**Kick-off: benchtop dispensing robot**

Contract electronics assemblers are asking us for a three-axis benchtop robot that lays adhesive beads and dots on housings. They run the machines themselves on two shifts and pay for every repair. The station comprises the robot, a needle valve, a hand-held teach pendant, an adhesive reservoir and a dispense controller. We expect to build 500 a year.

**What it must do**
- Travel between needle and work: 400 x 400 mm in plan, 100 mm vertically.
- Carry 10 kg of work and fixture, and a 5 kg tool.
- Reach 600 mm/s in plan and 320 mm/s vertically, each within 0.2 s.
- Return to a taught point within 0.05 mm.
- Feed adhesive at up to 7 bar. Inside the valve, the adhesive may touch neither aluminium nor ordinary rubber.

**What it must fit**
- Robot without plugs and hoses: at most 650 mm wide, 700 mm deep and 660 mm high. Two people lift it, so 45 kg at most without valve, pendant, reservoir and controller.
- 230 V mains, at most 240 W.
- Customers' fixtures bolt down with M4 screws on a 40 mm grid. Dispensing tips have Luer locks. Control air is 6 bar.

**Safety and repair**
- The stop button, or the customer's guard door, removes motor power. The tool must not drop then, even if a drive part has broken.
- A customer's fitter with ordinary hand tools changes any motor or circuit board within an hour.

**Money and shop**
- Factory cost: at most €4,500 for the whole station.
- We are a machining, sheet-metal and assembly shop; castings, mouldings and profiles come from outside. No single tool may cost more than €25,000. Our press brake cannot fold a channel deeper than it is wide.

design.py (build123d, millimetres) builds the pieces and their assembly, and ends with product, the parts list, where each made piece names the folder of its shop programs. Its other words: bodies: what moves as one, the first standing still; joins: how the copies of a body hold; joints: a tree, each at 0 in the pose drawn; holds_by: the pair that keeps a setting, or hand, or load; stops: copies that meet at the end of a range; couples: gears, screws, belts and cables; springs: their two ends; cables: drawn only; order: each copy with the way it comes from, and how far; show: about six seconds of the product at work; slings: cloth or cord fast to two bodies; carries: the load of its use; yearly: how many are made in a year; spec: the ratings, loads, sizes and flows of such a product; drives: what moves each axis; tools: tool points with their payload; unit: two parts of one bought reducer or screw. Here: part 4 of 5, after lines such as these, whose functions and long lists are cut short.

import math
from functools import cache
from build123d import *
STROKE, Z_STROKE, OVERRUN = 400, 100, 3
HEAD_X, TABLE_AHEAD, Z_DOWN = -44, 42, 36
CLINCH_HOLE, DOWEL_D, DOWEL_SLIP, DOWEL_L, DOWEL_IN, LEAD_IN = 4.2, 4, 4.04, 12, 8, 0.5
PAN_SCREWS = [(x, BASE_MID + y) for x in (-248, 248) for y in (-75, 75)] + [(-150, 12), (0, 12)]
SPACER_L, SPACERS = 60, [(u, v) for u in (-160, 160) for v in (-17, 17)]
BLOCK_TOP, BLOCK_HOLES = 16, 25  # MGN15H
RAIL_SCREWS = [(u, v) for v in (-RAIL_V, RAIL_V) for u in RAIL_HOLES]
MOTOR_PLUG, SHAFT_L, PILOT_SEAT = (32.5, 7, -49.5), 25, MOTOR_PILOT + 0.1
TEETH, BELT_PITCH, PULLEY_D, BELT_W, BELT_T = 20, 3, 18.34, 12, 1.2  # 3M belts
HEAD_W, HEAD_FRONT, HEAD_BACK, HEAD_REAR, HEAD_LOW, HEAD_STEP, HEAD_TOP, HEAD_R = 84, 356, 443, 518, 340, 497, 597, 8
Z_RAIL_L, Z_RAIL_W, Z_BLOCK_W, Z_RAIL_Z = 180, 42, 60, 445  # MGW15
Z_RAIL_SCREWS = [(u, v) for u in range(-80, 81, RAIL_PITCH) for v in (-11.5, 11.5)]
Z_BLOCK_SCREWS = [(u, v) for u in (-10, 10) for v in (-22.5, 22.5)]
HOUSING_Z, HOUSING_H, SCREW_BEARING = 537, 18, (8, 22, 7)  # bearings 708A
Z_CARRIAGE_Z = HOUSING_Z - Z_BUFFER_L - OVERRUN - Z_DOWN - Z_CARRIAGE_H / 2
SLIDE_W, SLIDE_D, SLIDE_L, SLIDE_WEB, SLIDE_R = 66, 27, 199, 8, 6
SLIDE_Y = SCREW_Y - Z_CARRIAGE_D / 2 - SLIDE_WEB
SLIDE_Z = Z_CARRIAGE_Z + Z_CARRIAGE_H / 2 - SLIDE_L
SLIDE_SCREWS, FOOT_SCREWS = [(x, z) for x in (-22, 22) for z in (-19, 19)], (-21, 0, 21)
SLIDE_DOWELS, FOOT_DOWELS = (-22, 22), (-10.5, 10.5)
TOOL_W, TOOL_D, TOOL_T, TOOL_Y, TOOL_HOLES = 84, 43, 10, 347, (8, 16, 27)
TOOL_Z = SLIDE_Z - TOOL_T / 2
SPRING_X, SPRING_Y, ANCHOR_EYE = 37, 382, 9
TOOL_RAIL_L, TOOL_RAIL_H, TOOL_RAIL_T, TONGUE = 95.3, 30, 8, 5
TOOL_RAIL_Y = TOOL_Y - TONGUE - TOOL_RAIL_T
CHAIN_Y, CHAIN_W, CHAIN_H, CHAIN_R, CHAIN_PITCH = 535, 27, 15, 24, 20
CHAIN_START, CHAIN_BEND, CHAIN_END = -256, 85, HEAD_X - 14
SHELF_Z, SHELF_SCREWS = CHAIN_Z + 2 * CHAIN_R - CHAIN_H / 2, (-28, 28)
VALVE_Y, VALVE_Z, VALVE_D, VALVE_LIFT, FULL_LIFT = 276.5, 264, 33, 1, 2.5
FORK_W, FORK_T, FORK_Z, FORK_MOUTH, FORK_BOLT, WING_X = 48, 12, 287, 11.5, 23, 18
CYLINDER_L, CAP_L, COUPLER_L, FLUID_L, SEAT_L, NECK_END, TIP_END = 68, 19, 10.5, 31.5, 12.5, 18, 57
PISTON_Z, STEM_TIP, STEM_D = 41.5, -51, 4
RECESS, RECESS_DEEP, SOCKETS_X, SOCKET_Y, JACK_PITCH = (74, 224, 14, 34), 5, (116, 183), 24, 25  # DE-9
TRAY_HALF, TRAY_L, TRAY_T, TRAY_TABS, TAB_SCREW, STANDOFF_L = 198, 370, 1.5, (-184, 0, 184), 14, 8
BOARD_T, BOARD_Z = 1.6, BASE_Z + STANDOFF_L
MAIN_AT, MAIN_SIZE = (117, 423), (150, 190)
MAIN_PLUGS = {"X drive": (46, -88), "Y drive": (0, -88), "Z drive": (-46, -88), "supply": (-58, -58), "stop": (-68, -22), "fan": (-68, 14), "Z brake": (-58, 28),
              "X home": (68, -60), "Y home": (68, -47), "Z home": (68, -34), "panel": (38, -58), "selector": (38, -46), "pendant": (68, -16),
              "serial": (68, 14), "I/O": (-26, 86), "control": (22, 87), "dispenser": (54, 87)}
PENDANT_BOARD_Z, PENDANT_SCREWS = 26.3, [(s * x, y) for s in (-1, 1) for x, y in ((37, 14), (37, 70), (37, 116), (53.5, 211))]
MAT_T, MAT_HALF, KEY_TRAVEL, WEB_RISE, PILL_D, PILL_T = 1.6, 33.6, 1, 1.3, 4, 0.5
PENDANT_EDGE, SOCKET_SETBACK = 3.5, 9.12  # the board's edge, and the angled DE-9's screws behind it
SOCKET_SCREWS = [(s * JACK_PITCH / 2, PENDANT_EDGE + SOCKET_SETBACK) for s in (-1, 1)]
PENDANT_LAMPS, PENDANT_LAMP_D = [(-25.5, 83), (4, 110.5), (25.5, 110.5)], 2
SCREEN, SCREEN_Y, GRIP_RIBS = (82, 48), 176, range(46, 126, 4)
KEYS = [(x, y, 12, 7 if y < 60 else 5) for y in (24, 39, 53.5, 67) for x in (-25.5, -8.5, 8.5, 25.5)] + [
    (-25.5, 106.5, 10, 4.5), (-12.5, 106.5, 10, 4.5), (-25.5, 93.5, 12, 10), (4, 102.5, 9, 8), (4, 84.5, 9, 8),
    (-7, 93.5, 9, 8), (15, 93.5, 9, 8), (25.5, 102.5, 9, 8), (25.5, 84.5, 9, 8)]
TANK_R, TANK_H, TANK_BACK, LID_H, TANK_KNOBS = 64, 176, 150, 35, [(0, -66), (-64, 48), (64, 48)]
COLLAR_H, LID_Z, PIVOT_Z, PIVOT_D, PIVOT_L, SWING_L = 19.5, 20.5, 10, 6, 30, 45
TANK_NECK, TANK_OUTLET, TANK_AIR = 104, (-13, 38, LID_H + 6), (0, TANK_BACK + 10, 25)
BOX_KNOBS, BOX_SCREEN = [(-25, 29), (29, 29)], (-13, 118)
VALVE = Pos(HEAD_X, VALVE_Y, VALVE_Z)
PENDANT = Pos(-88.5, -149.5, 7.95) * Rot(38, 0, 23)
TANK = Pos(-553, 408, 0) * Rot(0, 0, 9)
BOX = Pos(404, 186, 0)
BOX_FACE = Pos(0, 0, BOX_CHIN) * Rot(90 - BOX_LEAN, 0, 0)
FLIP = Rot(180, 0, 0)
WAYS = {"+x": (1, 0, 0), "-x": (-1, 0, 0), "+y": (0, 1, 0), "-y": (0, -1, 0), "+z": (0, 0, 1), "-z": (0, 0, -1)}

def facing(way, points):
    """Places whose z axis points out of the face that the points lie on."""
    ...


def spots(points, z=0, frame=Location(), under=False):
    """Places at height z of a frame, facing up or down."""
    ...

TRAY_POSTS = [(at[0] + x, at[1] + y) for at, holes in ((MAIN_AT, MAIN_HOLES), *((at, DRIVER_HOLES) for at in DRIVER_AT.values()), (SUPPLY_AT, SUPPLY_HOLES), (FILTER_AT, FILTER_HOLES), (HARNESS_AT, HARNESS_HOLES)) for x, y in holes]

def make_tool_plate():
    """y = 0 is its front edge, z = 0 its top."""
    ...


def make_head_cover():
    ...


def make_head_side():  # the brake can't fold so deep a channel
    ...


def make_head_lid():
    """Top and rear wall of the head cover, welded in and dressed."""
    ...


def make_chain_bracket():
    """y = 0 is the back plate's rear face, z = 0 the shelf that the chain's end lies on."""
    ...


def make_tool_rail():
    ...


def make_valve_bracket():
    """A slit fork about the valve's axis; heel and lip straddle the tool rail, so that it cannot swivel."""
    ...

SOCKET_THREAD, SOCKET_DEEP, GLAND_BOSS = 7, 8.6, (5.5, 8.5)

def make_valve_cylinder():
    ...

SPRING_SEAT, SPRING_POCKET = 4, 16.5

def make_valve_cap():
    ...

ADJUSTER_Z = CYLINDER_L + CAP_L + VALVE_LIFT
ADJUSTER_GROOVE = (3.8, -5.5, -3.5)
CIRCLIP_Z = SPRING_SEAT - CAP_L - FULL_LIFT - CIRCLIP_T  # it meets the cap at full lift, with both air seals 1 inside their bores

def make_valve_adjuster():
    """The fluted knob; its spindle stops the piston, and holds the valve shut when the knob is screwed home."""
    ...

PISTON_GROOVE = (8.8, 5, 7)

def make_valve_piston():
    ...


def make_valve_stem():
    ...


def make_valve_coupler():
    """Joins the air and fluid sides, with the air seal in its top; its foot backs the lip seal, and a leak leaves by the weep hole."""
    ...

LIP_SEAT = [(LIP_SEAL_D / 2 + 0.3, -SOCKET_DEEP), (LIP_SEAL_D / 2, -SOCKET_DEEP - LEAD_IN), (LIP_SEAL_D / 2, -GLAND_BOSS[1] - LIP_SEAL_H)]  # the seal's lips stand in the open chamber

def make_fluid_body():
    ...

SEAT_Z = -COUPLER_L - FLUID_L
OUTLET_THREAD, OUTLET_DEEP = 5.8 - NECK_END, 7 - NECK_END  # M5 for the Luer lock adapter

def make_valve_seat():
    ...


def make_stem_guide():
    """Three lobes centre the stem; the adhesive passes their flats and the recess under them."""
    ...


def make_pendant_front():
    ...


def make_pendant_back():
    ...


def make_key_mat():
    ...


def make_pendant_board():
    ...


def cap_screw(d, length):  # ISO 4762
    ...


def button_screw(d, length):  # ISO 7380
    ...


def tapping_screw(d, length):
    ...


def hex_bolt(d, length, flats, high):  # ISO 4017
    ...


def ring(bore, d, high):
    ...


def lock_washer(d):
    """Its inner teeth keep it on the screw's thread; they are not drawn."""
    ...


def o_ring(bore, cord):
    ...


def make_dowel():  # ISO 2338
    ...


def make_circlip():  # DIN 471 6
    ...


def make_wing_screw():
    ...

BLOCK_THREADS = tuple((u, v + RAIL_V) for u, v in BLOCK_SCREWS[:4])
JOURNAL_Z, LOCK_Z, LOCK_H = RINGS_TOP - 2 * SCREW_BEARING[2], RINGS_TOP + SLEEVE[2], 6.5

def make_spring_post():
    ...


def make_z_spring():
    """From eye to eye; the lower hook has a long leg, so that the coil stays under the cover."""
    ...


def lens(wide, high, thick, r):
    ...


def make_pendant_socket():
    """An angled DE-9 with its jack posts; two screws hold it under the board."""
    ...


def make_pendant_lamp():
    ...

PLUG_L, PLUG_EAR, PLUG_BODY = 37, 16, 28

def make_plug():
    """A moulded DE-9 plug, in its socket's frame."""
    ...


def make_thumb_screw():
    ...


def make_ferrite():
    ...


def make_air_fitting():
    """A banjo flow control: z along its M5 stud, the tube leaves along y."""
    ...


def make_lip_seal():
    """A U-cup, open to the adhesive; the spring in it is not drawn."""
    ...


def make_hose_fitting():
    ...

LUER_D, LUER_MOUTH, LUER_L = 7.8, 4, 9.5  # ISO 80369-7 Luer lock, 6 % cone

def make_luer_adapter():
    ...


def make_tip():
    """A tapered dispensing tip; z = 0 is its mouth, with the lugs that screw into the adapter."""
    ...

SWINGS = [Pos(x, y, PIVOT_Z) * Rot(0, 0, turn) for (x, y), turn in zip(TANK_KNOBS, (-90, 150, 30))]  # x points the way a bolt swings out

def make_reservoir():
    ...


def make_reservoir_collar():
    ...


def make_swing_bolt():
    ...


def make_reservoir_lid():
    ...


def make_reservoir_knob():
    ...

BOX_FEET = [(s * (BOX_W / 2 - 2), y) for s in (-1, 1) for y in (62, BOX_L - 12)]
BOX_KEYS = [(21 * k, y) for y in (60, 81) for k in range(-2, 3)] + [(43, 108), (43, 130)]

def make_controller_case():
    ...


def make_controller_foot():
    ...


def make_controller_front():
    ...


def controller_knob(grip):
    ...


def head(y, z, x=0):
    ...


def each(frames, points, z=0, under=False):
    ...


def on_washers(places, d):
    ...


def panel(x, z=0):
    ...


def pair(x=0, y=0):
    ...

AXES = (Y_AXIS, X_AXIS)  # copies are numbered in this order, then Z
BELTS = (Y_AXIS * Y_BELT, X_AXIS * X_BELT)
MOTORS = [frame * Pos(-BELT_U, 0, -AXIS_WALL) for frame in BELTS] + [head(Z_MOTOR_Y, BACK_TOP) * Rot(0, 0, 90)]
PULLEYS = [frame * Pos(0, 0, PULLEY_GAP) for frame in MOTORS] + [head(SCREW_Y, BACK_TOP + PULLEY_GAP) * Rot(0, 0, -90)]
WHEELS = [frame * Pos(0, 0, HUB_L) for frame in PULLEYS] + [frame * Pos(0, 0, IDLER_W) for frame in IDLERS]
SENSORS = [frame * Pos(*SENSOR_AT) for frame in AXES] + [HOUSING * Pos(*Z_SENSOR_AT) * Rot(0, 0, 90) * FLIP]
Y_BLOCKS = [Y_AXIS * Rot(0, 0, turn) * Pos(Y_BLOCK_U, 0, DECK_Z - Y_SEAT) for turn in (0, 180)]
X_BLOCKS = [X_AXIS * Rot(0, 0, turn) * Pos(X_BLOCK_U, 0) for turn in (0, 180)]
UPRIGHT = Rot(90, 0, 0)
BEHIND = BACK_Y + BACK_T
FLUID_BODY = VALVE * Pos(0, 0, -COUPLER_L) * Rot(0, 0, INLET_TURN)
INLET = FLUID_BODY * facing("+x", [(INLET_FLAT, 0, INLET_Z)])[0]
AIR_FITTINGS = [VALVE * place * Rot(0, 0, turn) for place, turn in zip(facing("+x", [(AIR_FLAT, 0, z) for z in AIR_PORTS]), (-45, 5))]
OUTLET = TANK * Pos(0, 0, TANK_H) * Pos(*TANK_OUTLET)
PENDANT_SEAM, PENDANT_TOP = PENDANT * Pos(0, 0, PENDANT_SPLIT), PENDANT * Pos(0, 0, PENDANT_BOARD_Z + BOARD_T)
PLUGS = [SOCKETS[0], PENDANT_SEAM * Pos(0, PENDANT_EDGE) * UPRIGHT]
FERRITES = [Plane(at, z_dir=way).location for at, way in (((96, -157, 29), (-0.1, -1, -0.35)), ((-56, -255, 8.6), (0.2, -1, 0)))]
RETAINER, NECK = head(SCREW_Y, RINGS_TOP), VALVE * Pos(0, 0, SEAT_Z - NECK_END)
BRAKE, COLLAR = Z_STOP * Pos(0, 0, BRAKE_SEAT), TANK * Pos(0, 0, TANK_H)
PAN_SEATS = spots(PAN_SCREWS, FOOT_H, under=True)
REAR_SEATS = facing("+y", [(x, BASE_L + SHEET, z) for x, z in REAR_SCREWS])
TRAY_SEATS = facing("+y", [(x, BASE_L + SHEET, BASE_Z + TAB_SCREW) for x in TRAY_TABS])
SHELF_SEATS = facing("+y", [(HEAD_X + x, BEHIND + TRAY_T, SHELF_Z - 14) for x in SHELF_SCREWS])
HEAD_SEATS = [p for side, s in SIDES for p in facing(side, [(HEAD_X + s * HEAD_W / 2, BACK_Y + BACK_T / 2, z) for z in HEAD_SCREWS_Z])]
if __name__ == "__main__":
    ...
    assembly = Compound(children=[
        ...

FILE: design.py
        *[p * make_dowel() for p in facing("-y", [(HEAD_X + x, SLIDE_Y + SLIDE_WEB + DOWEL_IN, Z_CARRIAGE_Z) for x in SLIDE_DOWELS])],  # Slide dowel
        *[head(SLIDE_Y + SLIDE_WEB / 2, SLIDE_Z + DOWEL_IN, x) * FLIP * make_dowel() for x in FOOT_DOWELS],  # Tool plate dowel
        head(TOOL_Y, SLIDE_Z) * make_tool_plate(),  # Tool plate-1
        *[head(SLIDE_Y + SLIDE_WEB / 2, TOOL_Z, x) * FLIP * cap_screw(4, 12) for x in FOOT_SCREWS],  # Tool plate screw
        *[p * make_spring_post() for p in spots(pair(SPRING_X), 0, head(SPRING_Y, SLIDE_Z)) + spots(pair(SPRING_X), 0, head(SPRING_Y, HOUSING_Z), True)],  # Spring post
        *[p * make_z_spring() for p in spots(pair(SPRING_X), ANCHOR_EYE, head(SPRING_Y, SLIDE_Z))],  # Z spring
        head(BEHIND, SHELF_Z) * make_chain_bracket(),  # Chain bracket-1
        *[p * button_screw(4, 10) for p in on_washers(SHELF_SEATS, 4)],  # Chain bracket screw
        head(HEAD_FRONT, HEAD_TOP) * make_head_cover(),  # Head cover-1
        head(HEAD_FRONT, HEAD_TOP) * make_head_side(),  # Head side-1
        head(HEAD_FRONT, HEAD_TOP) * make_head_lid(),  # Head lid-1
        *[p * button_screw(3, 8) for p in on_washers(HEAD_SEATS, 3)],  # Head cover screw
        *[p * lock_washer(4) for p in PAN_SEATS + REAR_SEATS + SHELF_SEATS],  # Large lock washer
        *[p * lock_washer(3) for p in TRAY_SEATS + HEAD_SEATS],  # Small lock washer

        head(TOOL_RAIL_Y, TOOL_Z) * make_tool_rail(),  # Tool rail-1
        *[p * cap_screw(4, 16) for p in facing("-y", [(HEAD_X + s * TOOL_HOLES[2], TOOL_RAIL_Y + 4.5, TOOL_Z) for s in (-1, 1)])],  # Tool rail screw
        head(VALVE_Y, FORK_Z) * make_valve_bracket(),  # Valve bracket-1
        head(TOOL_RAIL_Y + TOOL_RAIL_T / 2, FORK_Z + FORK_T, WING_X) * make_wing_screw(),  # Wing screw-1
        head(VALVE_Y + FORK_BOLT, FORK_Z + FORK_T / 2, FORK_W / 2) * Rot(0, 90, 0) * hex_bolt(5, 40, 8, 3.5),  # Fork bolt-1
        VALVE * make_valve_cylinder(),  # Valve cylinder-1
        VALVE * Pos(0, 0, CYLINDER_L) * make_valve_cap(),  # Valve cap-1
        VALVE * Pos(0, 0, CYLINDER_L - 8) * o_ring(20.5, 1.2),  # Cap seal-1
        VALVE * Pos(0, 0, ADJUSTER_Z) * make_valve_adjuster(),  # Valve adjuster-1
        VALVE * Pos(0, 0, ADJUSTER_Z + ADJUSTER_GROOVE[1] + 1) * o_ring(7.3, 1.5),  # Adjuster seal-1
        VALVE * Pos(0, 0, ADJUSTER_Z + CIRCLIP_Z) * make_circlip(),  # Adjuster circlip-1
        VALVE * Pos(0, 0, PISTON_Z) * make_valve_piston(),  # Valve piston-1
        VALVE * Pos(0, 0, PISTON_Z + PISTON_GROOVE[1] + 1) * o_ring(17.3, 1.5),  # Piston seal-1
        VALVE * Pos(0, 0, PISTON_Z + 9) * ring(12.4, 15.6, CYLINDER_L + SPRING_SEAT - PISTON_Z - 9),  # Valve spring-1
        VALVE * make_valve_stem(),  # Valve stem-1
        VALVE * make_valve_coupler(),  # Valve coupler-1
        VALVE * Pos(0, 0, 7.6) * o_ring(3.7, 1.5),  # Stem seal-1
        FLUID_BODY * Pos(0, 0, LIP_SEAT[-1][1]) * make_lip_seal(),  # Lip seal-1
        FLUID_BODY * make_fluid_body(),  # Fluid body-1
        VALVE * Pos(0, 0, SEAT_Z) * make_valve_seat(),  # Valve seat-1
        *[VALVE * Pos(0, 0, z) * o_ring(12, 1.5) for z in (8, -COUPLER_L - 8)],  # Body seal
        VALVE * Pos(0, 0, SEAT_Z + 8) * o_ring(12, 1.5),  # Seat seal-1
        VALVE * Pos(0, 0, SEAT_Z) * make_stem_guide(),  # Stem guide-1
        NECK * make_luer_adapter(),  # Luer adapter-1
        NECK * Pos(0, 0, -LUER_MOUTH) * make_tip(),  # Dispensing tip-1
        *[p * make_air_fitting() for p in AIR_FITTINGS],  # Air fitting
        *[p * make_hose_fitting() for p in (INLET, OUTLET)],  # Hose fitting

        PENDANT_SEAM * make_pendant_front(),  # Pendant front-1
        PENDANT_SEAM * make_pendant_back(),  # Pendant back-1
        PENDANT_TOP * make_key_mat(),  # Key mat-1
        *[p * ring(0, PILL_D, PILL_T) for p in spots([key[:2] for key in KEYS], KEY_TRAVEL, PENDANT_TOP)],  # Key pill
        *[p * make_pendant_lamp() for p in spots(PENDANT_LAMPS, 0, PENDANT_TOP)],  # Pendant lamp
        PENDANT * Pos(0, 0, PENDANT_BOARD_Z) * make_pendant_board(),  # Pendant board-1
        PENDANT_TOP * Pos(0, SCREEN_Y) * lens(93, 58, 10.8, 1),  # Pendant display-1
        PLUGS[1] * make_pendant_socket(),  # Pendant socket-1
        *[p * button_screw(3, 6) for p in spots(SOCKET_SCREWS, 0, PENDANT_TOP)],  # Socket screw
        *[p * tapping_screw(2.9, 9.5) for p in spots(PENDANT_SCREWS, PENDANT_BOARD_Z - 2, PENDANT, True)],  # Pendant screw
        *[p * make_plug() for p in PLUGS],  # Pendant plug
        *[p * make_thumb_screw() for p in each(PLUGS, pair(JACK_PITCH / 2), PLUG_EAR)],  # Thumb screw
        *[p * make_ferrite() for p in FERRITES],  # Ferrite

        TANK * make_reservoir(),  # Reservoir-1
        TANK * Pos(0, 2 - TANK_R, 74) * UPRIGHT * lens(6, 26, 1.6, 1),  # Level gauge-1
        COLLAR * make_reservoir_collar(),  # Reservoir collar-1
        *[COLLAR * p * make_swing_bolt() for p in SWINGS],  # Swing bolt
        *[COLLAR * p * UPRIGHT * Pos(0, 0, -PIVOT_L / 2) * ring(0, PIVOT_D, PIVOT_L) for p in SWINGS],  # Swing pin
        COLLAR * Pos(0, 0, LID_Z - 1) * o_ring(100, 2.5),  # Lid seal-1
        COLLAR * make_reservoir_lid(),  # Reservoir lid-1
        *[p * ring(8.4, 22, 2) for p in spots(TANK_KNOBS, LID_H, COLLAR)],  # Knob washer
        *[p * make_reservoir_knob() for p in spots(TANK_KNOBS, TANK_H + LID_H, TANK)],  # Reservoir knob
        BOX * make_controller_case(),  # Dispenser case-1
        BOX * make_controller_front(),  # Dispenser front-1
        *[p * make_controller_foot() for p in spots(BOX_FEET, 0, BOX)],  # Dispenser foot
        BOX * BOX_FACE * Pos(*BOX_SCREEN, -2) * lens(64, 42, 0.6, 1),  # Dispenser display-1
        *[p * lens(16, 16, 1.2, 3) for p in spots(BOX_KEYS, -3, BOX * BOX_FACE)],  # Dispenser key
        *[p * Pos(4.5, 4.5) * ring(0, 3.5, 0.3) for p in spots(BOX_KEYS[4:5] + BOX_KEYS[-2:], -1.8, BOX * BOX_FACE)],  # Dispenser lamp
        BOX * BOX_FACE * Pos(*BOX_KNOBS[0], -3) * Rot(0, 0, -40) * controller_knob(True),  # Dispenser regulator-1
        BOX * BOX_FACE * Pos(*BOX_KNOBS[1], -3) * controller_knob(False),  # Dispenser dial-1
    ])


# ---------------------------------------------------------------- product
def ids(name, first=1, last=None):
    return [f"{name}-{k}" for k in range(first, (last or first) + 1)]


def nth(name, k, count=1):
    """The k-th set (from 0) of so many copies."""
    return ids(name, k * count + 1, (k + 1) * count)


def ones(*names):
    return [f"{name}-1" for name in names]


def at(frame, x=0, y=0, z=0):
    return [round(c, 3) for c in (frame * Pos(x, y, z)).position]


def way(frame, x=0, y=0, z=0):
    return [round(c, 6) for c in (frame * Pos(x, y, z)).position - frame.position]


def made(material, finish, *names):
    return {name: {"folder": name.lower().replace(" ", "_"), "material": material, "finish": finish} for name in names}


def bought(what, finish, material, grams, *threads, **more):
    return {"bought": what, "finish": finish, "material": material, "grams": grams, **({"threads": list(threads)} if threads else {}), **more}


def male(d, pitch, z0, z1):
    return {"male": True, "d": d, "pitch": pitch, "from": [0, 0, z0], "to": [0, 0, z1]}


def female(d, pitch, z0, z1, x=0, y=0):
    return {"male": False, "d": d, "pitch": pitch, "from": [x, y, z0], "to": [x, y, z1]}


WHITE, SILVER, BLACK = "#f1f2f0 paint", "#dfe1e3 anodised aluminium", "#1c1d20 anodised aluminium"
GUIDE, Z_GUIDE = "linear guide MGN15H, rail 480, preloaded", "linear guide MGW15C, rail 180, preloaded"
STEPPER = "three-phase stepper motor NEMA 23, 57 x 56, 1.2 deg, 0.9 N m, 24 V 3 A"
BALL_SCREW, ANGULAR = "ball screw 12 x 20 with flange nut, end machined", "angular contact ball bearing 708A 8 x 22 x 7, sealed, of a preloaded pair"
Z_BRAKE = "spring-applied holding brake 39 x 14, 0.32 N m, released by 24 V 5 W"
PURGE, MODE, START = "push button 16 mm with guard, 24 V 1 A", "latching push button 12 mm, 24 V 1 A", "push button 16 mm, 24 V 1 A"
STOP = "emergency stop button 16 mm, twist release, NC 24 V 3 A"
TANK_UNIT, BOX_UNIT = "pressure reservoir 0.5 l, 7 bar", "dispense controller with two air valves, 7 bar"
SUPPLY = "enclosed power supply 88-264 V AC to 24 V DC 200 W, 215 x 115 x 30, with mounting brackets, overload cut-out and covered terminals"
FILTER = "mains filter 250 V 6 A with insulated terminals"
# The screws of drives, carriages and fan, and the valve stem's thread, are set with medium threadlocker.
STANDARD = {
    "ISO7380 M3x6": ("Tray screw", "Board screw", "Flag screw", "Sensor screw", "Chain screw", "Lead clip screw", "Socket screw"),
    "ISO7380 M3x8": ("Inlet screw", "Post cap screw", "Front cover screw", "Head cover screw"), "ISO7380 M3x10": ("Clamp cap screw",), "ISO7380 M3x12": ("Hose clip screw",), "ISO7380 M3x20": ("Fan screw",),
    "ISO7380 M4x8": ("Spacer screw", "Earth screw"), "ISO7380 M4x10": ("Pan screw", "Rear screw", "Chain bracket screw"),
    "ISO4762 M3x8": ("Retainer screw",), "ISO4762 M3x10": ("Block screw",), "ISO4762 M3x12": ("Rail screw", "Brake screw"),
    "ISO4762 M4x12": ("Motor screw", "Clamp screw", "Table screw", "Z rail screw", "Ball nut screw", "Jack screw", "Slide screw", "Tool plate screw"),
    "ISO4762 M4x14": ("Tensioner screw", "Bracket screw"), "ISO4762 M4x16": ("Y block screw", "Module screw", "Z stop screw", "Tool rail screw"),
    "ISO4762 M4x25": ("Tension screw",), "ISO4762 M4x30": ("X block screw", "Z block screw"),
    "ISO4762 M5x16": ("Beam bolt", "Housing screw"), "ISO4762 M5x20": ("Foot screw",), "ISO4762 M6x16": ("Post bolt",),
    "ISO10642 M3x8": ("Y cover screw",), "ISO4017 M5x40": ("Fork bolt",), "ISO4026 M3x4": ("Set screw",),
    "TAPPING 4.2x22": ("Nose screw",), "TAPPING 2.9x9.5": ("Pendant screw",),
    "ISO4032 M3": ("Jack nut", "Rear nut"), "ISO4032 M4": ("Earth nut", "Tension nut"),
    "ISO2338 4x12": ("Table dowel", "Post dowel", "Module dowel", "Housing dowel", "Beam dowel", "Stop dowel", "Slide dowel", "Tool plate dowel"), "ISO2338 6x30": ("Swing pin",), "DIN6799 4": ("Idler clip",),
    "CLINCH M3": ("Clinch nut",), "STANDOFF M3x8": ("Standoff",), "STUD M4x12": ("Earth stud",), "BEARING 685": ("Idler inner ring", "Idler outer ring"),
}
PIECES = {
    **made("aluminium A356", WHITE, "Base"),
    **made("steel DC01", WHITE, "Floor pan", "Rear cover", "Head cover", "Head side", "Head lid"),
    **made("steel DC01", "zinc steel", "Tray", "Flag", "Z flag", "Chain bracket"),
    **made("mild steel S235", "zinc steel", "Bearing retainer", "Clamp cap"),
    **made("steel C45", "blackened steel", "Idler shaft"),
    **made("ABS", WHITE, "Nose"),
    **made("ABS", "#dcdcd6 plastic", "Pendant front", "Pendant back"),
    **made("silicone", "#4a4e52 rubber", "Key mat"),
    **made("FR4", "green", "Main board", "Driver board", "Pendant board"),
    **made("aluminium 6063-T6", SILVER, "Left post", "Right post", "Beam", "Beam front cover", "Y cover", "Saddle", "X carriage"),
    **made("aluminium 6063-T6", "#565c62 anodised aluminium", "Z slide"),
    **made("aluminium 6063-T6", BLACK, "Tool rail"),
    **made("aluminium 5052-H32", SILVER, "Post cap", "Beam rear cover"),
    **made("aluminium 6061-T6", SILVER, "Table", "Y end block", "X end block", "Motor pulley", "Screw pulley", "Pulley flange", "Idler", "Tension base", "Tension block", "Belt clamp",
           "Z back plate", "Z carriage", "Bearing housing", "Z stop", "Motor bracket", "Tool plate"),
    **made("aluminium 6061-T6", "anodised aluminium", "Valve cylinder", "Valve cap", "Valve piston"),
    **made("aluminium 6061-T6", BLACK, "Valve bracket", "Valve adjuster", "Valve coupler"),
    **made("stainless steel 303", "stainless steel", "Bearing sleeve", "Valve stem", "Fluid body"),
    **made("acetal (POM)", "black plastic", "Valve seat", "Stem guide"),
    **{name: {"bought": size} for size, names in STANDARD.items() for name in names},
    "Large lock washer": bought("captive toothed lock washer for M4, 8 x 0.5", "zinc steel", "spring steel", 0.15),
    "Small lock washer": bought("captive toothed lock washer for M3, 6 x 0.4", "stainless steel", "stainless spring steel 301", 0.06),
    "Foot": bought("rubber foot 28 x 20 with steel washer", "black rubber", "rubber", 14),
    "Hole plug": bought("snap-in hole plug 11", "black plastic", "PA6", 0.2), "Cable bush": bought("snap-in cable bush (grommet) for an 18 mm hole", "black plastic", "PA6", 0.6),
    "Earth washer": bought("toothed lock washer DIN 6798 A 4.3", "zinc steel", "spring steel", 0.2),
    "Power lamp": bought("LED panel lamp 8 mm, 24 V 10 mA", "chrome", "brass", 4, male(8, 0.75, 0, -12)),
    "Lamp nut": bought("panel nut M8 x 0.75", "nickel", "brass", 0.6, female(8, 0.75, 0, 2)),
    "Purge switch": bought(PURGE, "black plastic", "PC", 8, male(16, 1, 0, -12)), "Purge button": bought(PURGE, "#e8681c plastic", "PC", 1), "Purge guard": bought(PURGE, "clear", "PC", 1),
    "Program selector": bought("two-digit BCD push-wheel switch, snap-in, 24 V 0.1 A", "black plastic", "ABS", 12),
    "Mode switch": bought(MODE, "black plastic", "PC", 5, male(12, 1, 0, -12)), "Mode button": bought(MODE, "#b02a38 plastic", "PC", 1),
    "Mode nut": bought("panel nut M12 x 1", "nickel", "brass", 2, female(12, 1, 0, 2.5)),
    "Start switch": bought(START, "black plastic", "PC", 8, male(16, 1, 0, -12)), "Start button": bought(START, "#4cc83c plastic", "PC", 1),
    "Stop switch": bought(STOP, "#e8ac18 plastic", "PC", 14, male(16, 1, 0, -12)), "Stop button": bought(STOP, "#b82e3c plastic", "PC", 8),
    "Panel nut": bought("panel nut M16 x 1", "nickel", "brass", 3, female(16, 1, 0, 3)),
    "Front socket": bought("D-sub socket DE-9", "#3c5068 plastic", "PBT-GF30", 6), "IO socket": bought("D-sub socket DB-25", "nickel", "PBT-GF30", 12),
    "Jack post": bought("D-sub jack post M3", "nickel", "brass", 1, male(3, 0.5, 0, -8), female(3, 0.5, 5, 0.4)),
    "Power supply": bought(SUPPLY, "aluminium", "aluminium", 715), "Supply terminals": bought(SUPPLY, "black plastic", "PA6", 5),
    "Mains filter": bought(FILTER, "nickel", "steel", 66), "Filter terminals": bought(FILTER, "black plastic", "PA6", 2),
    "Mains inlet": bought("mains inlet IEC 60320 C14 with fuse T3.15 A 250 V", "black plastic", "PA6", 22),
    "Mains switch": bought("two-pole rocker switch, snap-in, 250 V 6 A", "black plastic", "PA6", 6),
    "Fan": bought("fan 50 x 50 x 15, 24 V 2 W", "black plastic", "PBT-GF30", 28),
    "Control socket": bought("round socket GX16, 7 pins", "nickel", "zinc", 12, male(16, 1, 0, -8), male(16, 1, 2, 7)),
    "Shorting plug": bought("round plug GX16, 7 pins, with door and stop loops bridged", "nickel", "zinc", 16, female(16, 1, 2.5, 7)),
    "Dispenser plug": bought("round plug GX16, 3 pins, with cable clamp", "nickel", "zinc", 16, female(16, 1, 2.5, 7)),
    "Dispenser socket": bought("round socket GX16, 3 pins, 250 V 7 A", "nickel", "zinc", 12, male(16, 1, 0, -8), male(16, 1, 2, 7)),
    "Rail": bought(GUIDE, "steel", "bearing steel 100Cr6", 510), "Guide block": bought(GUIDE, "steel", "bearing steel 100Cr6", 92, *(female(3, 0.5, BLOCK_TOP, BLOCK_TOP - 4, *p) for p in BLOCK_THREADS)),
    "Z rail": bought(Z_GUIDE, "steel", "bearing steel 100Cr6", 515), "Z guide block": bought(Z_GUIDE, "steel", "bearing steel 100Cr6", 143, *(female(4, 0.7, BLOCK_TOP, BLOCK_TOP - 4.2, *p) for p in Z_BLOCK_SCREWS)),
    "Motor": bought(STEPPER, "black paint", "steel", 570), "Rotor": bought(STEPPER, "steel", "steel", 180),
    "Long belt": bought("timing belt 996-3M-12", "black rubber", "rubber", 30, flexible=True), "Z belt": bought("timing belt 225-3M-12", "black rubber", "rubber", 7, flexible=True),
    "Idler spacer": bought("bearing spacer 5.1 x 6.5 x 6", "steel", "steel", 0.6),
    "Home sensor": bought("slotted light sensor on its board, 5 V 20 mA", "#1e3c28 plastic", "PC", 3),
    "Buffer": bought("polyurethane buffer 10 x 12, 90 Shore A, with M4 stud", "black rubber", "rubber", 2, male(4, 0.7, 0, -6)),
    "Z buffer": bought("polyurethane buffer 10 x 15, 90 Shore A, with M4 stud", "black rubber", "rubber", 2, male(4, 0.7, 0, -6)),
    "Sample plate": bought("sample plate 220 x 146 x 1", "#c4c6ca anodised aluminium", "aluminium", 87, prop=True),
    "Adhesive bead": bought("bead of adhesive", "#303234 plastic", "acrylic", 0.4, prop=True),
    "Cover spacer": bought("hexagon spacer M4 x 60, male and female", "nickel", "brass", 20, male(4, 0.7, 0, -6), female(4, 0.7, SPACER_L, SPACER_L - 9)),
    "Cable chain": bought("cable chain 10 x 21, pitch 20, R24, with end brackets and strain relief", "black plastic", "PA6", 85),
    "Ball screw": bought(BALL_SCREW, "steel", "bearing steel 100Cr6", 165, male(8, 1, 16, 26)), "Ball nut": bought(BALL_SCREW, "steel", "bearing steel 100Cr6", 150),
    "Screw inner ring": bought(ANGULAR, "steel", "bearing steel 100Cr6", 4), "Screw outer ring": bought(ANGULAR, "steel", "bearing steel 100Cr6", 8),
    "Lock nut": bought("bearing lock nut RN8, M8 x 1, with set screw and brass pad", "blackened steel", "steel", 7, female(8, 1, 0, LOCK_H)),
    "Z brake": bought(Z_BRAKE, "blackened steel", "steel", 95), "Brake disc": bought(Z_BRAKE, "steel", "steel", 8),
    "Lead clip": bought("screw-on cable clip for a 3 mm lead", "black plastic", "PA6", 0.4), "Harness clamp": bought("raised harness clamp, window 52 x 11", "#ddd6c0 plastic", "PA6", 8),
    "Hose clip": bought("three-way hose clip, 4, 4 and 6.35 mm", "black plastic", "PA6", 3),
    "Spring post": bought("spring post with eye, M3", "stainless steel", "stainless steel 304", 1, male(3, 0.5, 0, -6)),
    "Z spring": bought("extension spring 0.7 x 6, free length 183, 0.1 N/mm, initial tension 3 N, one long hook", "steel", "spring steel", 7),
    "Valve spring": bought("compression spring 1.6 x 15.6, free length 32, 4.6 N/mm", "steel", "stainless spring steel 301", 4.5),
    "Adjuster circlip": bought("circlip DIN 471 6 x 0.7", "blackened steel", "spring steel", 0.1, flexible=True),
    "Wing screw": bought("wing screw M4 x 12 with nylon key", "#ddd6c0 plastic", "steel", 5, male(4, 0.7, 0, -12)),
    **{name: {"bought": f"ORING {size}", "material": "rubber FKM"} for name, size in (("Cap seal", "20.5x1.2"), ("Adjuster seal", "7.3x1.5"), ("Piston seal", "17.3x1.5"), ("Stem seal", "3.7x1.5"), ("Body seal", "12x1.5"))},
    # The adhesive wets only passivated stainless steel, acetal, PP, these two seals and the hose fitting's PTFE seal
    "Lip seal": bought("spring-energised PTFE rod seal 4 x 8 x 3", "white plastic", "PTFE", 0.2), "Seat seal": bought("O-ring 12 x 1.5, FEP jacket on a silicone core", "#b85a40 rubber", "silicone", 0.1),
    "Luer adapter": bought("male Luer lock adapter M5 with sealing face", "black plastic", "PP", 1, male(5, 0.8, 0, 5)),
    "Dispensing tip": bought("tapered dispensing tip, Luer lock", "black plastic", "PP", 1),
    "Air fitting": bought("swivel flow control M5 with captive seal, for 4 mm tube", "#cfcdc4 plastic", "brass", 8, male(5, 0.8, 0, -4)),
    "Hose fitting": bought("compression fitting M8 x 1 with captive PTFE seal, for 6.35 mm hose", "stainless steel", "stainless steel 316", 22, male(8, 1, 0, -4.5)),
    "Pendant display": bought("graphic LCD module 128 x 64, serial, 3.3 V 60 mA", "#24485c plastic", "glass", 60),
    "Pendant socket": bought("angled D-sub socket DE-9 with jack posts and tapped brackets", "black plastic", "PBT-GF30", 9, *(female(3, 0.5, 5.8, 0.8, x) for x, _ in SOCKET_SCREWS),
                             *({"male": False, "d": 3, "pitch": 0.5, "from": [x, 6.3, -SOCKET_SETBACK], "to": [x, 0.3, -SOCKET_SETBACK]} for x, _ in SOCKET_SCREWS)),
    "Key pill": bought("conductive carbon pill 4 x 0.5", "black rubber", "silicone", 0.01), "Pendant lamp": bought("flat-top LED 2 mm, 2 V 4 mA", "#3a4a3c plastic", "acrylic", 0.1),
    "Pendant plug": bought("moulded D-sub plug DE-9 of the pendant lead", "black plastic", "PVC", 14),
    "Thumb screw": bought("D-sub thumb screw M3", "black plastic", "steel", 2, male(3, 0.5, -9, -14)),
    "Ferrite": bought("moulded ferrite on the pendant lead", "black plastic", "PVC", 20),
    "Reservoir": bought(TANK_UNIT, "#b02a34 paint", "aluminium", 2300), "Reservoir collar": bought(TANK_UNIT, "#565856 paint", "aluminium", 430), "Level gauge": bought("level window of the pressure reservoir", "#38302a plastic", "PC", 1),
    "Reservoir lid": bought("lid of the pressure reservoir, with dip tube", "#626462 paint", "aluminium", 620, female(8, 1, TANK_OUTLET[2], TANK_OUTLET[2] - 6, *TANK_OUTLET[:2])),
    "Lid seal": {"bought": "ORING 100x2.5", "material": "rubber EPDM"},
    "Swing bolt": bought("eye bolt M8 x 45", "blackened steel", "steel", 24, male(8, 1.25, SWING_L - 22, SWING_L)), "Knob washer": bought("washer 8.4 x 22 x 2", "stainless steel", "stainless steel 304", 5),
    "Reservoir knob": bought("three-lobe knob with M8 bush", "black plastic", "bakelite", 35, female(8, 1.25, 2, 26)),
    "Dispenser case": bought(BOX_UNIT, "#b83c44 plastic", "ABS", 2000), "Dispenser front": bought(BOX_UNIT, "#484d54 plastic", "ABS", 400), "Dispenser foot": bought("corner foot of the dispense controller", "#484d54 plastic", "ABS", 8),
    "Dispenser display": bought("display window of the dispense controller", "#4c6050 plastic", "acrylic", 4), "Dispenser key": bought("membrane key of the dispense controller", "#b8babc plastic", "ABS", 0.5),
    "Dispenser lamp": bought("lamp window in a key of the dispense controller", "#303234 plastic", "acrylic", 0.01),
    "Dispenser regulator": bought("wing knob 32 for a knurled 6 mm shaft", "#646662 plastic", "ABS", 12), "Dispenser dial": bought("round knob 32 for a knurled 6 mm shaft", "#646662 plastic", "ABS", 10),
}
for name in ("Beam bolt", "Post bolt"):
    PIECES[name]["finish"] = "blackened steel"
for name in ("Head cover screw", "Front cover screw", "Post cap screw", "Y cover screw", "Fork bolt"):
    PIECES[name]["finish"] = "stainless steel"
for name in ("Motor pulley", "Screw pulley", "Idler"):
    PIECES[name]["set"] = True
for name, threads in {
    "Valve cylinder": [female(16, 1, 0, SOCKET_THREAD), female(24, 1, CYLINDER_L, CYLINDER_L - SOCKET_THREAD)], "Valve cap": [male(24, 1, -2, -6), female(8, 1, CAP_L - 7, SPRING_SEAT)],
    "Valve adjuster": [male(8, 1, -8.5, -17)], "Valve piston": [female(3, 0.5, 0, 8)], "Valve stem": [male(3, 0.5, PISTON_Z + 1, PISTON_Z + 6.5)],
    "Valve coupler": [male(16, 1, 2, 6), male(16, 1, -COUPLER_L - 2, -COUPLER_L - 6)], "Fluid body": [female(16, 1, 0, -SOCKET_THREAD), female(16, 1, -FLUID_L, SOCKET_THREAD - FLUID_L)], "Valve seat": [male(16, 1, 2, 6), female(5, 0.8, -NECK_END, OUTLET_THREAD)],
}.items():
    PIECES[name]["threads"] = threads


def riding(k):
    """What runs with the carriage of belt axis k."""
    return nth("Guide block", k, 2) + nth("Block screw", k, 8) + nth("Belt clamp", k) + nth("Clamp cap", k) + nth("Clamp cap screw", k, 4) + nth("Clamp screw", k, 2) + nth("Flag", k) + nth("Flag screw", k, 2)


def on_pulley(k):
    return nth("Pulley flange", k, 2) + nth("Set screw", k, 2)


BODIES = {
    "frame": ["Base-1"],
    "table": riding(0) + ones("Saddle", "Table", "Sample plate") + ids("Table screw", 1, 4) + ids("Table dowel", 1, 2) + ids("Adhesive bead", 1, 2),
    "head": riding(1) + ones("X carriage", "Z back plate", "Z rail", "Bearing housing", "Bearing retainer", "Z stop", "Z brake", "Motor bracket", "Z belt", "Chain bracket", "Head cover", "Head side", "Head lid")
    + ["Motor-3", "Home sensor-3"] + nth("Motor screw", 2, 4) + nth("Sensor screw", 2, 2) + ids("Z rail screw", 1, len(Z_RAIL_SCREWS)) + ids("Brake screw", 1, 3) + ids("Spring post", 3, 4) + ids("Chain screw", 3, 4) + ids("Clinch nut", 6, 7)
    + ids("Large lock washer", 11, 12) + ids("Small lock washer", 4, 7)
    + [c for name in ("Module screw", "Retainer screw", "Head cover screw") for c in ids(name, 1, 4)]
    + [c for name in ("Module dowel", "Housing screw", "Housing dowel", "Screw outer ring", "Z stop screw", "Z buffer", "Bracket screw", "Jack screw", "Chain bracket screw", "Z spring",
                     "Stop dowel", "Lead clip", "Lead clip screw") for c in ids(name, 1, 2)],
    "slide": ones("Z guide block", "Z carriage", "Z flag", "Ball nut", "Z slide", "Tool plate", "Tool rail", "Valve bracket", "Wing screw", "Fork bolt", "Valve cylinder", "Valve cap", "Cap seal",
                  "Valve spring", "Valve coupler", "Fluid body", "Valve seat", "Stem guide", "Luer adapter", "Dispensing tip", "Hose fitting", "Stem seal", "Lip seal", "Seat seal")
    + [c for name in ("Z block screw", "Ball nut screw", "Slide screw") for c in ids(name, 1, 4)] + nth("Flag screw", 2, 2) + ids("Tool plate screw", 1, 3)
    + [c for name in ("Spring post", "Tool rail screw", "Body seal", "Air fitting", "Slide dowel", "Tool plate dowel") for c in ids(name, 1, 2)],
    "stem": ones("Valve stem", "Valve piston", "Piston seal"),
    "adjuster": ones("Valve adjuster", "Adjuster seal", "Adjuster circlip"),
    **{f"{axis} rotor": nth("Rotor", k) + nth("Motor pulley", k) + on_pulley(k) for k, axis in enumerate("yxz")},
    **{f"{axis} idler": nth("Idler", k) + nth("Pulley flange", 4 + k, 2) + nth("Idler outer ring", k, 2) for k, axis in enumerate("yx")},
    "z screw": ones("Ball screw", "Screw pulley", "Bearing sleeve", "Lock nut", "Brake disc") + ids("Screw inner ring", 1, 2) + on_pulley(3),
}
WHEEL_NAMES = ids("Motor pulley", 1, 3) + ["Screw pulley-1"] + ids("Idler", 1, 2)
TRAY_STUDS = ids("Earth stud", 1, 2) + ["Earth stud-5"]
KEY_PILLS, LAMPS = ids("Key pill", 1, len(KEYS)), ids("Pendant lamp", 1, len(PENDANT_LAMPS))
JOINS = [
    *[[wheel, flange, "stake"] for k, wheel in enumerate(WHEEL_NAMES) for flange in nth("Pulley flange", k, 2)],
    *[[c, f"Idler-{k + 1}", "press"] for k in (0, 1) for c in nth("Idler outer ring", k, 2)],
    *[[f"Tension base-{k}", f"Idler shaft-{k}", "press"] for k in (1, 2)],
    *[[c, "Tray-1", "press"] for c in ids("Standoff", 1, len(TRAY_POSTS)) + ids("Clinch nut", 1, 3) + TRAY_STUDS],
    *[[c, "Beam rear cover-1", "press"] for c in ids("Clinch nut", 4, 5) + ids("Clinch nut", 8, 9)], *[[c, "Chain bracket-1", "press"] for c in ids("Clinch nut", 6, 7)],
    *[[c, seat, "press"] for name, count, seat in (("Post", 4, "Base-1"), ("Table", 2, "Saddle-1"), ("Module", 2, "X carriage-1"), ("Housing", 2, "Bearing housing-1"),
                                                     ("Beam", 4, "Beam-1"), ("Stop", 2, "Z stop-1"), ("Slide", 2, "Z carriage-1"), ("Tool plate", 2, "Z slide-1"))
      for c in ids(f"{name} dowel", 1, count)],
    *[[c, post, "snap"] for k, post in enumerate(ones("Left post", "Right post")) for name, count in (("Hole plug", 8), ("Cable bush", 2)) for c in nth(name, k, count)],
    ["Earth stud-3", "Rear cover-1", "press"], ["Earth stud-4", "Floor pan-1", "press"], ["Program selector-1", "Nose-1", "snap"], ["Mains switch-1", "Rear cover-1", "snap"],
    ["Head side-1", "Head cover-1", "weld"], ["Head lid-1", "Head cover-1", "weld"], ["Head lid-1", "Head side-1", "weld"],  # TIG, dressed flush
    ["Valve cylinder-1", "Valve bracket-1", "clamp"], ["Adjuster circlip-1", "Valve adjuster-1", "snap"],
    *[["Key mat-1", c, "overmould"] for c in KEY_PILLS], *[[c, "Pendant board-1", "solder"] for c in LAMPS],
    *[[c, "Reservoir collar-1", "press"] for c in ids("Swing pin", 1, 3)],
    ["Stem guide-1", "Valve seat-1", "press"],  # and shut in by the fluid body
    ["Dispensing tip-1", "Luer adapter-1", "press"],  # wedged on the cone by the Luer lock's two-start thread
    ["Sample plate-1", "Table-1", "rests"], ["Pendant back-1", "Nose-1", "rests"], *[[c, "Sample plate-1", "glue"] for c in ids("Adhesive bead", 1, 2)],
    ["Pendant display-1", "Pendant board-1", "solder"], ["Pendant socket-1", "Pendant board-1", "solder"],
    ["Level gauge-1", "Reservoir-1", "glue"],
    ["Dispenser front-1", "Dispenser case-1", "snap"], *[[c, "Dispenser case-1", "glue"] for c in ids("Dispenser foot", 1, 4)],
    *[[c, "Dispenser front-1", "glue"] for c in ["Dispenser display-1"] + ids("Dispenser key", 1, len(BOX_KEYS))],
    *[[c, "Dispenser front-1", "press"] for c in ones("Dispenser regulator", "Dispenser dial")],
    *[[c, f"Dispenser key-{k}", "glue"] for c, k in zip(ids("Dispenser lamp", 1, 3), (5, 11, 12))],
]

UP, DOWN, FRONT, BACK, LEFT, RIGHT = (list(WAYS[w]) for w in ("+z", "-z", "-y", "+y", "-x", "+x"))
REACH = STROKE / 2 + OVERRUN

RANGES = {"y": [TABLE_AHEAD - REACH, TABLE_AHEAD + REACH], "x": [-HEAD_X - REACH, -HEAD_X + REACH], "z": [Z_DOWN - Z_STROKE - OVERRUN, Z_DOWN + OVERRUN], "valve": [0, VALVE_LIFT], "stroke": [-360 * VALVE_LIFT, 360 * (FULL_LIFT - VALVE_LIFT)]}
BELT_FEED = TEETH * BELT_PITCH / 360  # mm a degree


def put(copies, side=None, travel=40, **more):
    return {"put": [copies] if isinstance(copies, str) else copies, **({"from": side, "travel": travel} if side else {}), **more}


def group(name, *steps):
    return {"group": name, "steps": list(steps)}


def wheel_steps(k):
    low, high = nth("Pulley flange", k, 2)
    return [put(WHEEL_NAMES[k]), put(low, way(WHEELS[k], z=-1), 15), put(high, way(WHEELS[k], z=1), 15)]


def pulley_steps(k):
    first, second = nth("Set screw", k, 2)
    return [group(f"pulley {k}", *wheel_steps(k)), put(f"@pulley {k}", way(PULLEYS[k], z=1), 30), put(first, way(PULLEYS[k], x=1), 12), put(second, way(PULLEYS[k], y=1), 12)]


def rail_steps(screws, holes, blocks, place, out, along):
    """The screws that lie open, then those under the blocks, which are pushed aside."""
    under = [c for c, (u, _) in zip(screws, holes) if abs(u - place) < 35]
    return [put([c for c in screws if c not in under], out, 60), put(under, out, 60, aside={c: [70 * a for a in along] for c in blocks})]


def axis_steps(k):
    out, behind, side, home = way(AXES[k], z=1), way(AXES[k], z=-1), way(AXES[k], y=-1), way(AXES[k], x=-1)
    inward = way(BELTS[k], x=-1)
    rails, blocks, inner, outer = (nth(name, k, 2) for name in ("Rail", "Guide block", "Idler inner ring", "Idler outer ring"))
    return [
        *[put([rail, runner], path=[way(AXES[k], y=v), way(AXES[k], z=60)]) for rail, runner, v in zip(rails, blocks, (3, -3))],
        *rail_steps(nth("Rail screw", k, len(RAIL_SCREWS)), RAIL_SCREWS, blocks, (TABLE_AHEAD, HEAD_X)[k], out, home),
        put(nth("Home sensor", k), path=[way(AXES[k], z=10), way(AXES[k], y=-10), way(AXES[k], z=50)]), put(nth("Sensor screw", k, 2), out, 60),
        group(f"motor {k}", put(nth("Motor", k) + nth("Rotor", k)), *pulley_steps(k)), put(f"@motor {k}", behind, 110), put(nth("Motor screw", k, 4), behind, 90),
        group(f"tensioner {k}", put(nth("Tension base", k)), put(nth("Idler shaft", k), out, 20)), put(f"@tensioner {k}", behind, 110),
        group(f"jack {k}", put(nth("Tension screw", k)), put(nth("Tension nut", k), way(BELTS[k], x=1)), put(nth("Tension block", k), way(BELTS[k], x=1))), put(f"@jack {k}", behind, 90),
        put(nth("Tensioner screw", k, 4), behind, 90),
        group(f"idler {k}", *wheel_steps(4 + k), put([inner[0], outer[0]], behind, 15), put(nth("Idler spacer", k), out, 20), put([inner[1], outer[1]], out, 15)), put(f"@idler {k}", out, 50), put(nth("Idler clip", k), inward, 15),
        group(f"belt {k}", put(nth("Long belt", k)), put(nth("Belt clamp", k), out, 30), put(nth("Clamp cap", k), side, 20), put(nth("Clamp cap screw", k, 4), side, 20)), put(f"@belt {k}", out, 50),
        group(f"carriage {k}", put(("Saddle-1", "X carriage-1")[k]), put(nth("Flag", k), home, 20), put(nth("Flag screw", k, 2), home, 20), put(ids(("Table dowel", "Module dowel")[k], 1, 2), out, 20)),
        put(f"@carriage {k}", *((out, 60), (LEFT, 290))[k]), put(nth("Block screw", k, 8), out, 60), put(nth("Clamp screw", k, 2), out, 60),
    ]


def screwed(copies, screws, side, travel=60):
    return [put(copies, side, travel), put(screws, side, travel)]


PANEL_OUT, PANEL_IN = way(panel(0), z=1), way(panel(0), z=-1)
FACE, UNDER = way(PENDANT, z=1), way(PENDANT, z=-1)
ORDER = [
    put("Base-1"), *axis_steps(0),
    *[step for k in (0, 1) for step in (group(f"y end {k}", put(nth("Y end block", k)), put(nth("Buffer", k), way(Y_BLOCKS[k], x=-1), 15)), put(f"@y end {k}", UP))], put(ids("Y block screw", 1, 4), UP),
    group("beam", put("Beam-1"), *axis_steps(1),
          *[step for k in (0, 1) for step in (group(f"x end {k}", put(nth("X end block", k)), put(nth("Buffer", 2 + k), way(X_BLOCKS[k], x=-1), 15)), put(f"@x end {k}", FRONT, 60))],
          put(ids("X block screw", 1, 4), FRONT, 60), *screwed("Beam front cover-1", ids("Front cover screw", 1, 4), FRONT), put(ids("Cover spacer", 1, 4), BACK, 70),
          put(nth("Beam dowel", 0, 2), LEFT), put(nth("Beam dowel", 1, 2), RIGHT)),
    put(nth("Post dowel", 0, 2), LEFT), put(nth("Post dowel", 1, 2), RIGHT),
    group("left post", put("Left post-1"), put("Cable bush-1", RIGHT)), *screwed("@left post", nth("Post bolt", 0, 4), LEFT),
    put("@beam", RIGHT), put(nth("Beam bolt", 0, 4), LEFT),
    group("right post", put("Right post-1"), put("Cable bush-3", LEFT)), *screwed("@right post", nth("Post bolt", 1, 4), RIGHT),
    put(nth("Beam bolt", 1, 4), RIGHT), put(nth("Hole plug", 0, 8), LEFT), put(nth("Hole plug", 1, 8), RIGHT),
    put("Cable bush-2", RIGHT, 12), put("Cable bush-4", LEFT, 12), *screwed(ids("Post cap", 1, 2), ids("Post cap screw", 1, 4), UP),
    group("duct", put("Beam rear cover-1"), put(ids("Clinch nut", 4, 5), DOWN, 10), put(ids("Clinch nut", 8, 9), FRONT, 10), *screwed("Hose clip-1", ids("Hose clip screw", 1, 2), BACK)),
    *screwed("@duct", ids("Spacer screw", 1, 4), BACK, 80),
    group("z module", put("Z back plate-1"), put(ones("Z rail", "Z guide block"), FRONT),
          *rail_steps(ids("Z rail screw", 1, len(Z_RAIL_SCREWS)), Z_RAIL_SCREWS, ["Z guide block-1"], Z_CARRIAGE_Z - Z_RAIL_Z, FRONT, DOWN),
          *screwed(ids("Lead clip", 1, 2), ids("Lead clip screw", 1, 2), FRONT),
          group("z carriage", put("Z carriage-1"), put(ids("Slide dowel", 1, 2), FRONT), *screwed("Z flag-1", nth("Flag screw", 2, 2), LEFT)), *screwed("@z carriage", ids("Z block screw", 1, 4), FRONT),
          group("z stop", put("Z stop-1"), put(ids("Stop dowel", 1, 2), BACK), *screwed(ones("Z brake", "Brake disc"), ids("Brake screw", 1, 3), UP), put("Z buffer-1", UP)),
          put("@z stop", FRONT, 80), put(ids("Z stop screw", 1, 2), BACK),
          *screwed(ones("Ball screw", "Ball nut"), ids("Ball nut screw", 1, 4), UP, 210),
          group("housing", put("Bearing housing-1"), put(["Screw inner ring-1", "Screw outer ring-1"], UP), put(["Screw inner ring-2", "Screw outer ring-2"], UP),
                *screwed("Bearing retainer-1", ids("Retainer screw", 1, 4), UP), *screwed("Home sensor-3", nth("Sensor screw", 2, 2), DOWN), put(["Z buffer-2"] + ids("Spring post", 3, 4), DOWN)),
          put("@housing", UP, 60), put(ids("Housing dowel", 1, 2), BACK), put(ids("Housing screw", 1, 2), BACK), *screwed("Bearing sleeve-1", "Lock nut-1", UP), *pulley_steps(3),
          group("chain bracket", put("Chain bracket-1"), put(ids("Clinch nut", 6, 7), DOWN, 10)), put("@chain bracket", BACK, 130),
          *screwed(ids("Large lock washer", 11, 12), ids("Chain bracket screw", 1, 2), BACK, 130),
          group("motor 2", put(["Motor-3", "Rotor-3"]), *pulley_steps(2), put("Motor bracket-1", UP), put(nth("Motor screw", 2, 4), DOWN, 70), put(ids("Jack screw", 1, 2), BACK, 80)),
          *screwed("@motor 2", ids("Bracket screw", 1, 2), UP, 90), put("Z belt-1", UP, 30),
          group("z slide", put("Z slide-1"), put(ids("Tool plate dowel", 1, 2), DOWN)), *screwed("@z slide", ids("Slide screw", 1, 4), FRONT),
          group("tool plate", put("Tool plate-1"), put(ids("Spring post", 1, 2), UP)), *screwed("@tool plate", ids("Tool plate screw", 1, 3), DOWN)),
    *screwed("@z module", ids("Module screw", 1, 4), FRONT, 130), put(ids("Z spring", 1, 2), FRONT),
    put("Cable chain-1", BACK, 50), put(ids("Chain screw", 1, 4), UP, 30),
    group("head cover", put("Head cover-1"), put("Head side-1", LEFT), put("Head lid-1", UP, 90)), put("@head cover", UP, 270),
    *screwed(ids("Small lock washer", 4, 5), nth("Head cover screw", 0, 2), LEFT), *screwed(ids("Small lock washer", 6, 7), nth("Head cover screw", 1, 2), RIGHT),
    group("nose", put("Nose-1"), put("Power lamp-1", PANEL_OUT), put("Program selector-1", PANEL_OUT), put(ones("Purge switch", "Purge button", "Purge guard"), PANEL_OUT),
          *[put(ones(f"{name} switch", f"{name} button"), PANEL_OUT) for name in ("Mode", "Start", "Stop")], put(ones("Lamp nut", "Mode nut") + ids("Panel nut", 1, 3), PANEL_IN),
          *screwed(ids("Front socket", 1, 2), ids("Jack post", 1, 4), FRONT), put(ids("Jack nut", 1, 4), BACK, 50)),
    put("@nose", FRONT), put(ids("Nose screw", 1, 4), BACK, 250),
    *screwed("Earth washer-6", "Earth screw-1", DOWN, 90), group("pan", put("Floor pan-1"), put("Earth stud-4", DOWN, 20), *screwed("Earth washer-4", "Earth nut-4", UP)),
    put("@pan", DOWN, 60), *screwed(ids("Large lock washer", 1, len(PAN_SCREWS)), ids("Pan screw", 1, len(PAN_SCREWS)), DOWN), *screwed(ids("Foot", 1, 4), ids("Foot screw", 1, 4), DOWN),
    group("electronics", put("Tray-1"), put(ids("Standoff", 1, len(TRAY_POSTS)) + TRAY_STUDS, DOWN, 20), put(ids("Clinch nut", 1, 3), FRONT, 10), *screwed(ids("Earth washer", 1, 2), ids("Earth nut", 1, 2), UP),
          put(ones("Power supply", "Supply terminals"), UP), put(["Mains filter-1"] + ids("Filter terminals", 1, 2), UP),
          *screwed(ones("Main board", "Harness clamp") + ids("Driver board", 1, 3), ids("Board screw", 1, len(TRAY_POSTS)), UP),
          group("rear cover", put("Rear cover-1"), put("Earth stud-3", BACK), *screwed("Earth washer-3", "Earth nut-3", FRONT),
                put(ones("Mains inlet", "Mains switch", "IO socket", "Control socket", "Dispenser socket"), BACK), put("Fan-1", FRONT),
                put(ids("Inlet screw", 1, 2) + ids("Fan screw", 1, 4) + ids("Jack post", 5, 6), BACK), put(ids("Rear nut", 1, 6) + ids("Jack nut", 5, 6) + ids("Panel nut", 4, 5), FRONT)),
          put("@rear cover", BACK, 60), *screwed(ids("Small lock washer", 1, 3), ids("Tray screw", 1, 3), BACK),
          # The tray stands behind the base, and the frame's leads and two earth bonds reach it through the opening
          *screwed("Earth washer-5", "Earth nut-5", UP)),
    put("@electronics", BACK, TRAY_L + 10), *screwed(ids("Large lock washer", 7, 10), ids("Rear screw", 1, 4), BACK), put(ones("Shorting plug", "Dispenser plug"), BACK),
    *screwed("Y cover-1", ids("Y cover screw", 1, 4), UP), *screwed("Table-1", ids("Table screw", 1, 4), UP),
    put("Sample plate-1", UP), put(ids("Adhesive bead", 1, 2), UP),
    *screwed("Tool rail-1", ids("Tool rail screw", 1, 2), FRONT), put("Valve bracket-1", UP), put("Wing screw-1", UP, 20),
    group("valve", put("Valve cylinder-1"),
          group("coupler", put("Valve coupler-1"), put(["Stem seal-1", "Body seal-1"], UP), put("Body seal-2", DOWN)), put("@coupler", DOWN),
          group("fluid body", put("Fluid body-1"), put("Lip seal-1", UP)), put("@fluid body", DOWN), put("Seat seal-1", DOWN),
          group("seat", put("Valve seat-1"), put("Stem guide-1", UP)), put("@seat", DOWN),
          group("stem", put("Valve piston-1"), put("Piston seal-1", UP), put("Valve stem-1", DOWN)), put("@stem", UP, 130), put("Valve spring-1", UP), put("Cap seal-1", UP),
          group("adjuster", put("Valve adjuster-1"), put("Adjuster seal-1", DOWN), put("Valve cap-1", DOWN), put("Adjuster circlip-1", DOWN)), put("@adjuster", UP),
          put("Luer adapter-1", DOWN), put("Dispensing tip-1", DOWN)),
    put("@valve", UP, 150), put("Fork bolt-1", RIGHT, 50), put("Air fitting-1", RIGHT), put("Air fitting-2", RIGHT), put("Hose fitting-1", way(INLET, z=1)),
    group("pendant", put("Pendant front-1"), group("key mat", put("Key mat-1"), put(KEY_PILLS, UNDER)), put("@key mat", UNDER),
          group("pendant board", put("Pendant board-1"), put(["Pendant display-1"] + LAMPS, FACE), put("Pendant socket-1", UNDER), put(ids("Socket screw", 1, 2), FACE)), put("@pendant board", UNDER),
          *screwed("Pendant back-1", ids("Pendant screw", 1, len(PENDANT_SCREWS)), UNDER), *screwed("Pendant plug-2", nth("Thumb screw", 1, 2), way(PLUGS[1], z=1))),
    put("@pendant", FACE, 80), *screwed("Pendant plug-1", nth("Thumb screw", 0, 2), FRONT), put(ids("Ferrite", 1, 2), UP),
    # The pins are pressed in aside, against an anvil in the collar's far counterbore
    group("reservoir", put(ones("Reservoir collar", "Reservoir")), put(ids("Swing bolt", 1, 3), UP),
          *[put(nth("Swing pin", k), way(COLLAR * SWINGS[k], y=side), 70) for k, side in enumerate((1, 1, -1))]),
    put("@reservoir", UP), put("Level gauge-1", way(TANK, y=-1)),
    put("Lid seal-1", UP), put("Reservoir lid-1", UP, 200), put(ids("Knob washer", 1, 3), UP), put(ids("Reservoir knob", 1, 3) + ["Hose fitting-2"], UP),
    put(ids("Dispenser foot", 1, 4), UP), put("Dispenser case-1", UP), put("Dispenser front-1", FRONT),
    put(ones("Dispenser display", "Dispenser regulator", "Dispenser dial") + ids("Dispenser key", 1, len(BOX_KEYS)), way(BOX_FACE, z=1)), put(ids("Dispenser lamp", 1, 3), way(BOX_FACE, z=1)),
]


# ---------------------------------------------------------------- cables
def mark(body, point, heading):
    return [body, [round(c, 2) for c in point], [round(c, 4) for c in heading.normalized()]]


def wire(d, finish, corners, on_head=()):
    """A lead laid straight from corner to corner, with bends of 3.2 d; the corners on_head ride with the head."""
    points, bodies = [Vector(*c) for c in (*corners, *on_head)], ["frame"] * len(corners) + ["head"] * len(on_head)
    through = [mark(bodies[0], points[0], points[1] - points[0])]
    for body, before, corner, after in zip(bodies[1:], points, points[1:], points[2:]):
        a, b = (corner - before).normalized(), (after - corner).normalized()
        radius = CHAIN_R - 0.5 if corner.X == CHAIN_BEND + CHAIN_R else 3.2 * d
        half = math.acos(min(1, a.dot(b))) / 2
        leg, rise = radius * math.tan(half), radius / math.cos(half) - radius
        bend = [(corner - a * leg, a), (corner + (b - a).normalized() * rise, a + b), (corner + b * leg, b)] if leg > 1 else [(corner, a + b)]
        through += [mark(body, *station) for station in bend]
    return {"d": d, "finish": finish, "through": through + [mark(bodies[-1], points[-1], points[-1] - points[-2])]}


def hose(d, finish, *stations, riding=(0, 0)):
    """A line that hangs freely through points, or along the z axis of places; so many go along with the slide, and so many more with the head."""
    points = [s.position if isinstance(s, Location) else Vector(*s) for s in stations]
    through = []
    for k, (station, point) in enumerate(zip(stations, points)):
        if isinstance(station, Location):
            heading = Vector(*way(station, z=1))
        else:
            before, after = point - points[k - 1], points[k + 1] - point
            heading = before * (after.length / before.length) + after * (before.length / after.length)
            heading = Vector(heading.X, heading.Y, 0) if point.Z < d else heading
        through.append(mark("slide" if k < riding[0] else "head" if k < sum(riding) else "frame", point, heading))
    return {"d": d, "finish": finish, "through": through}


def plug(board, place, z):
    """From a plug on a board straight up to the height z."""
    x, y = board[0] + place[0], board[1] + place[1]
    return [(x, y, BOARD_Z + BOARD_T), (x, y, z)]


def main_plug(name, z, pin=0):
    return plug((MAIN_AT[0], MAIN_AT[1] + pin), MAIN_PLUGS[name], z)


def motor_plug(k, out):
    x, y, z = MOTOR_PLUG
    return [at(MOTORS[k], x, y + out, z), at(MOTORS[k], x, y, z)]


def sensor_plug(k, out):
    return [at(SENSORS[k], z=-8 - out), at(SENSORS[k], z=-8)]
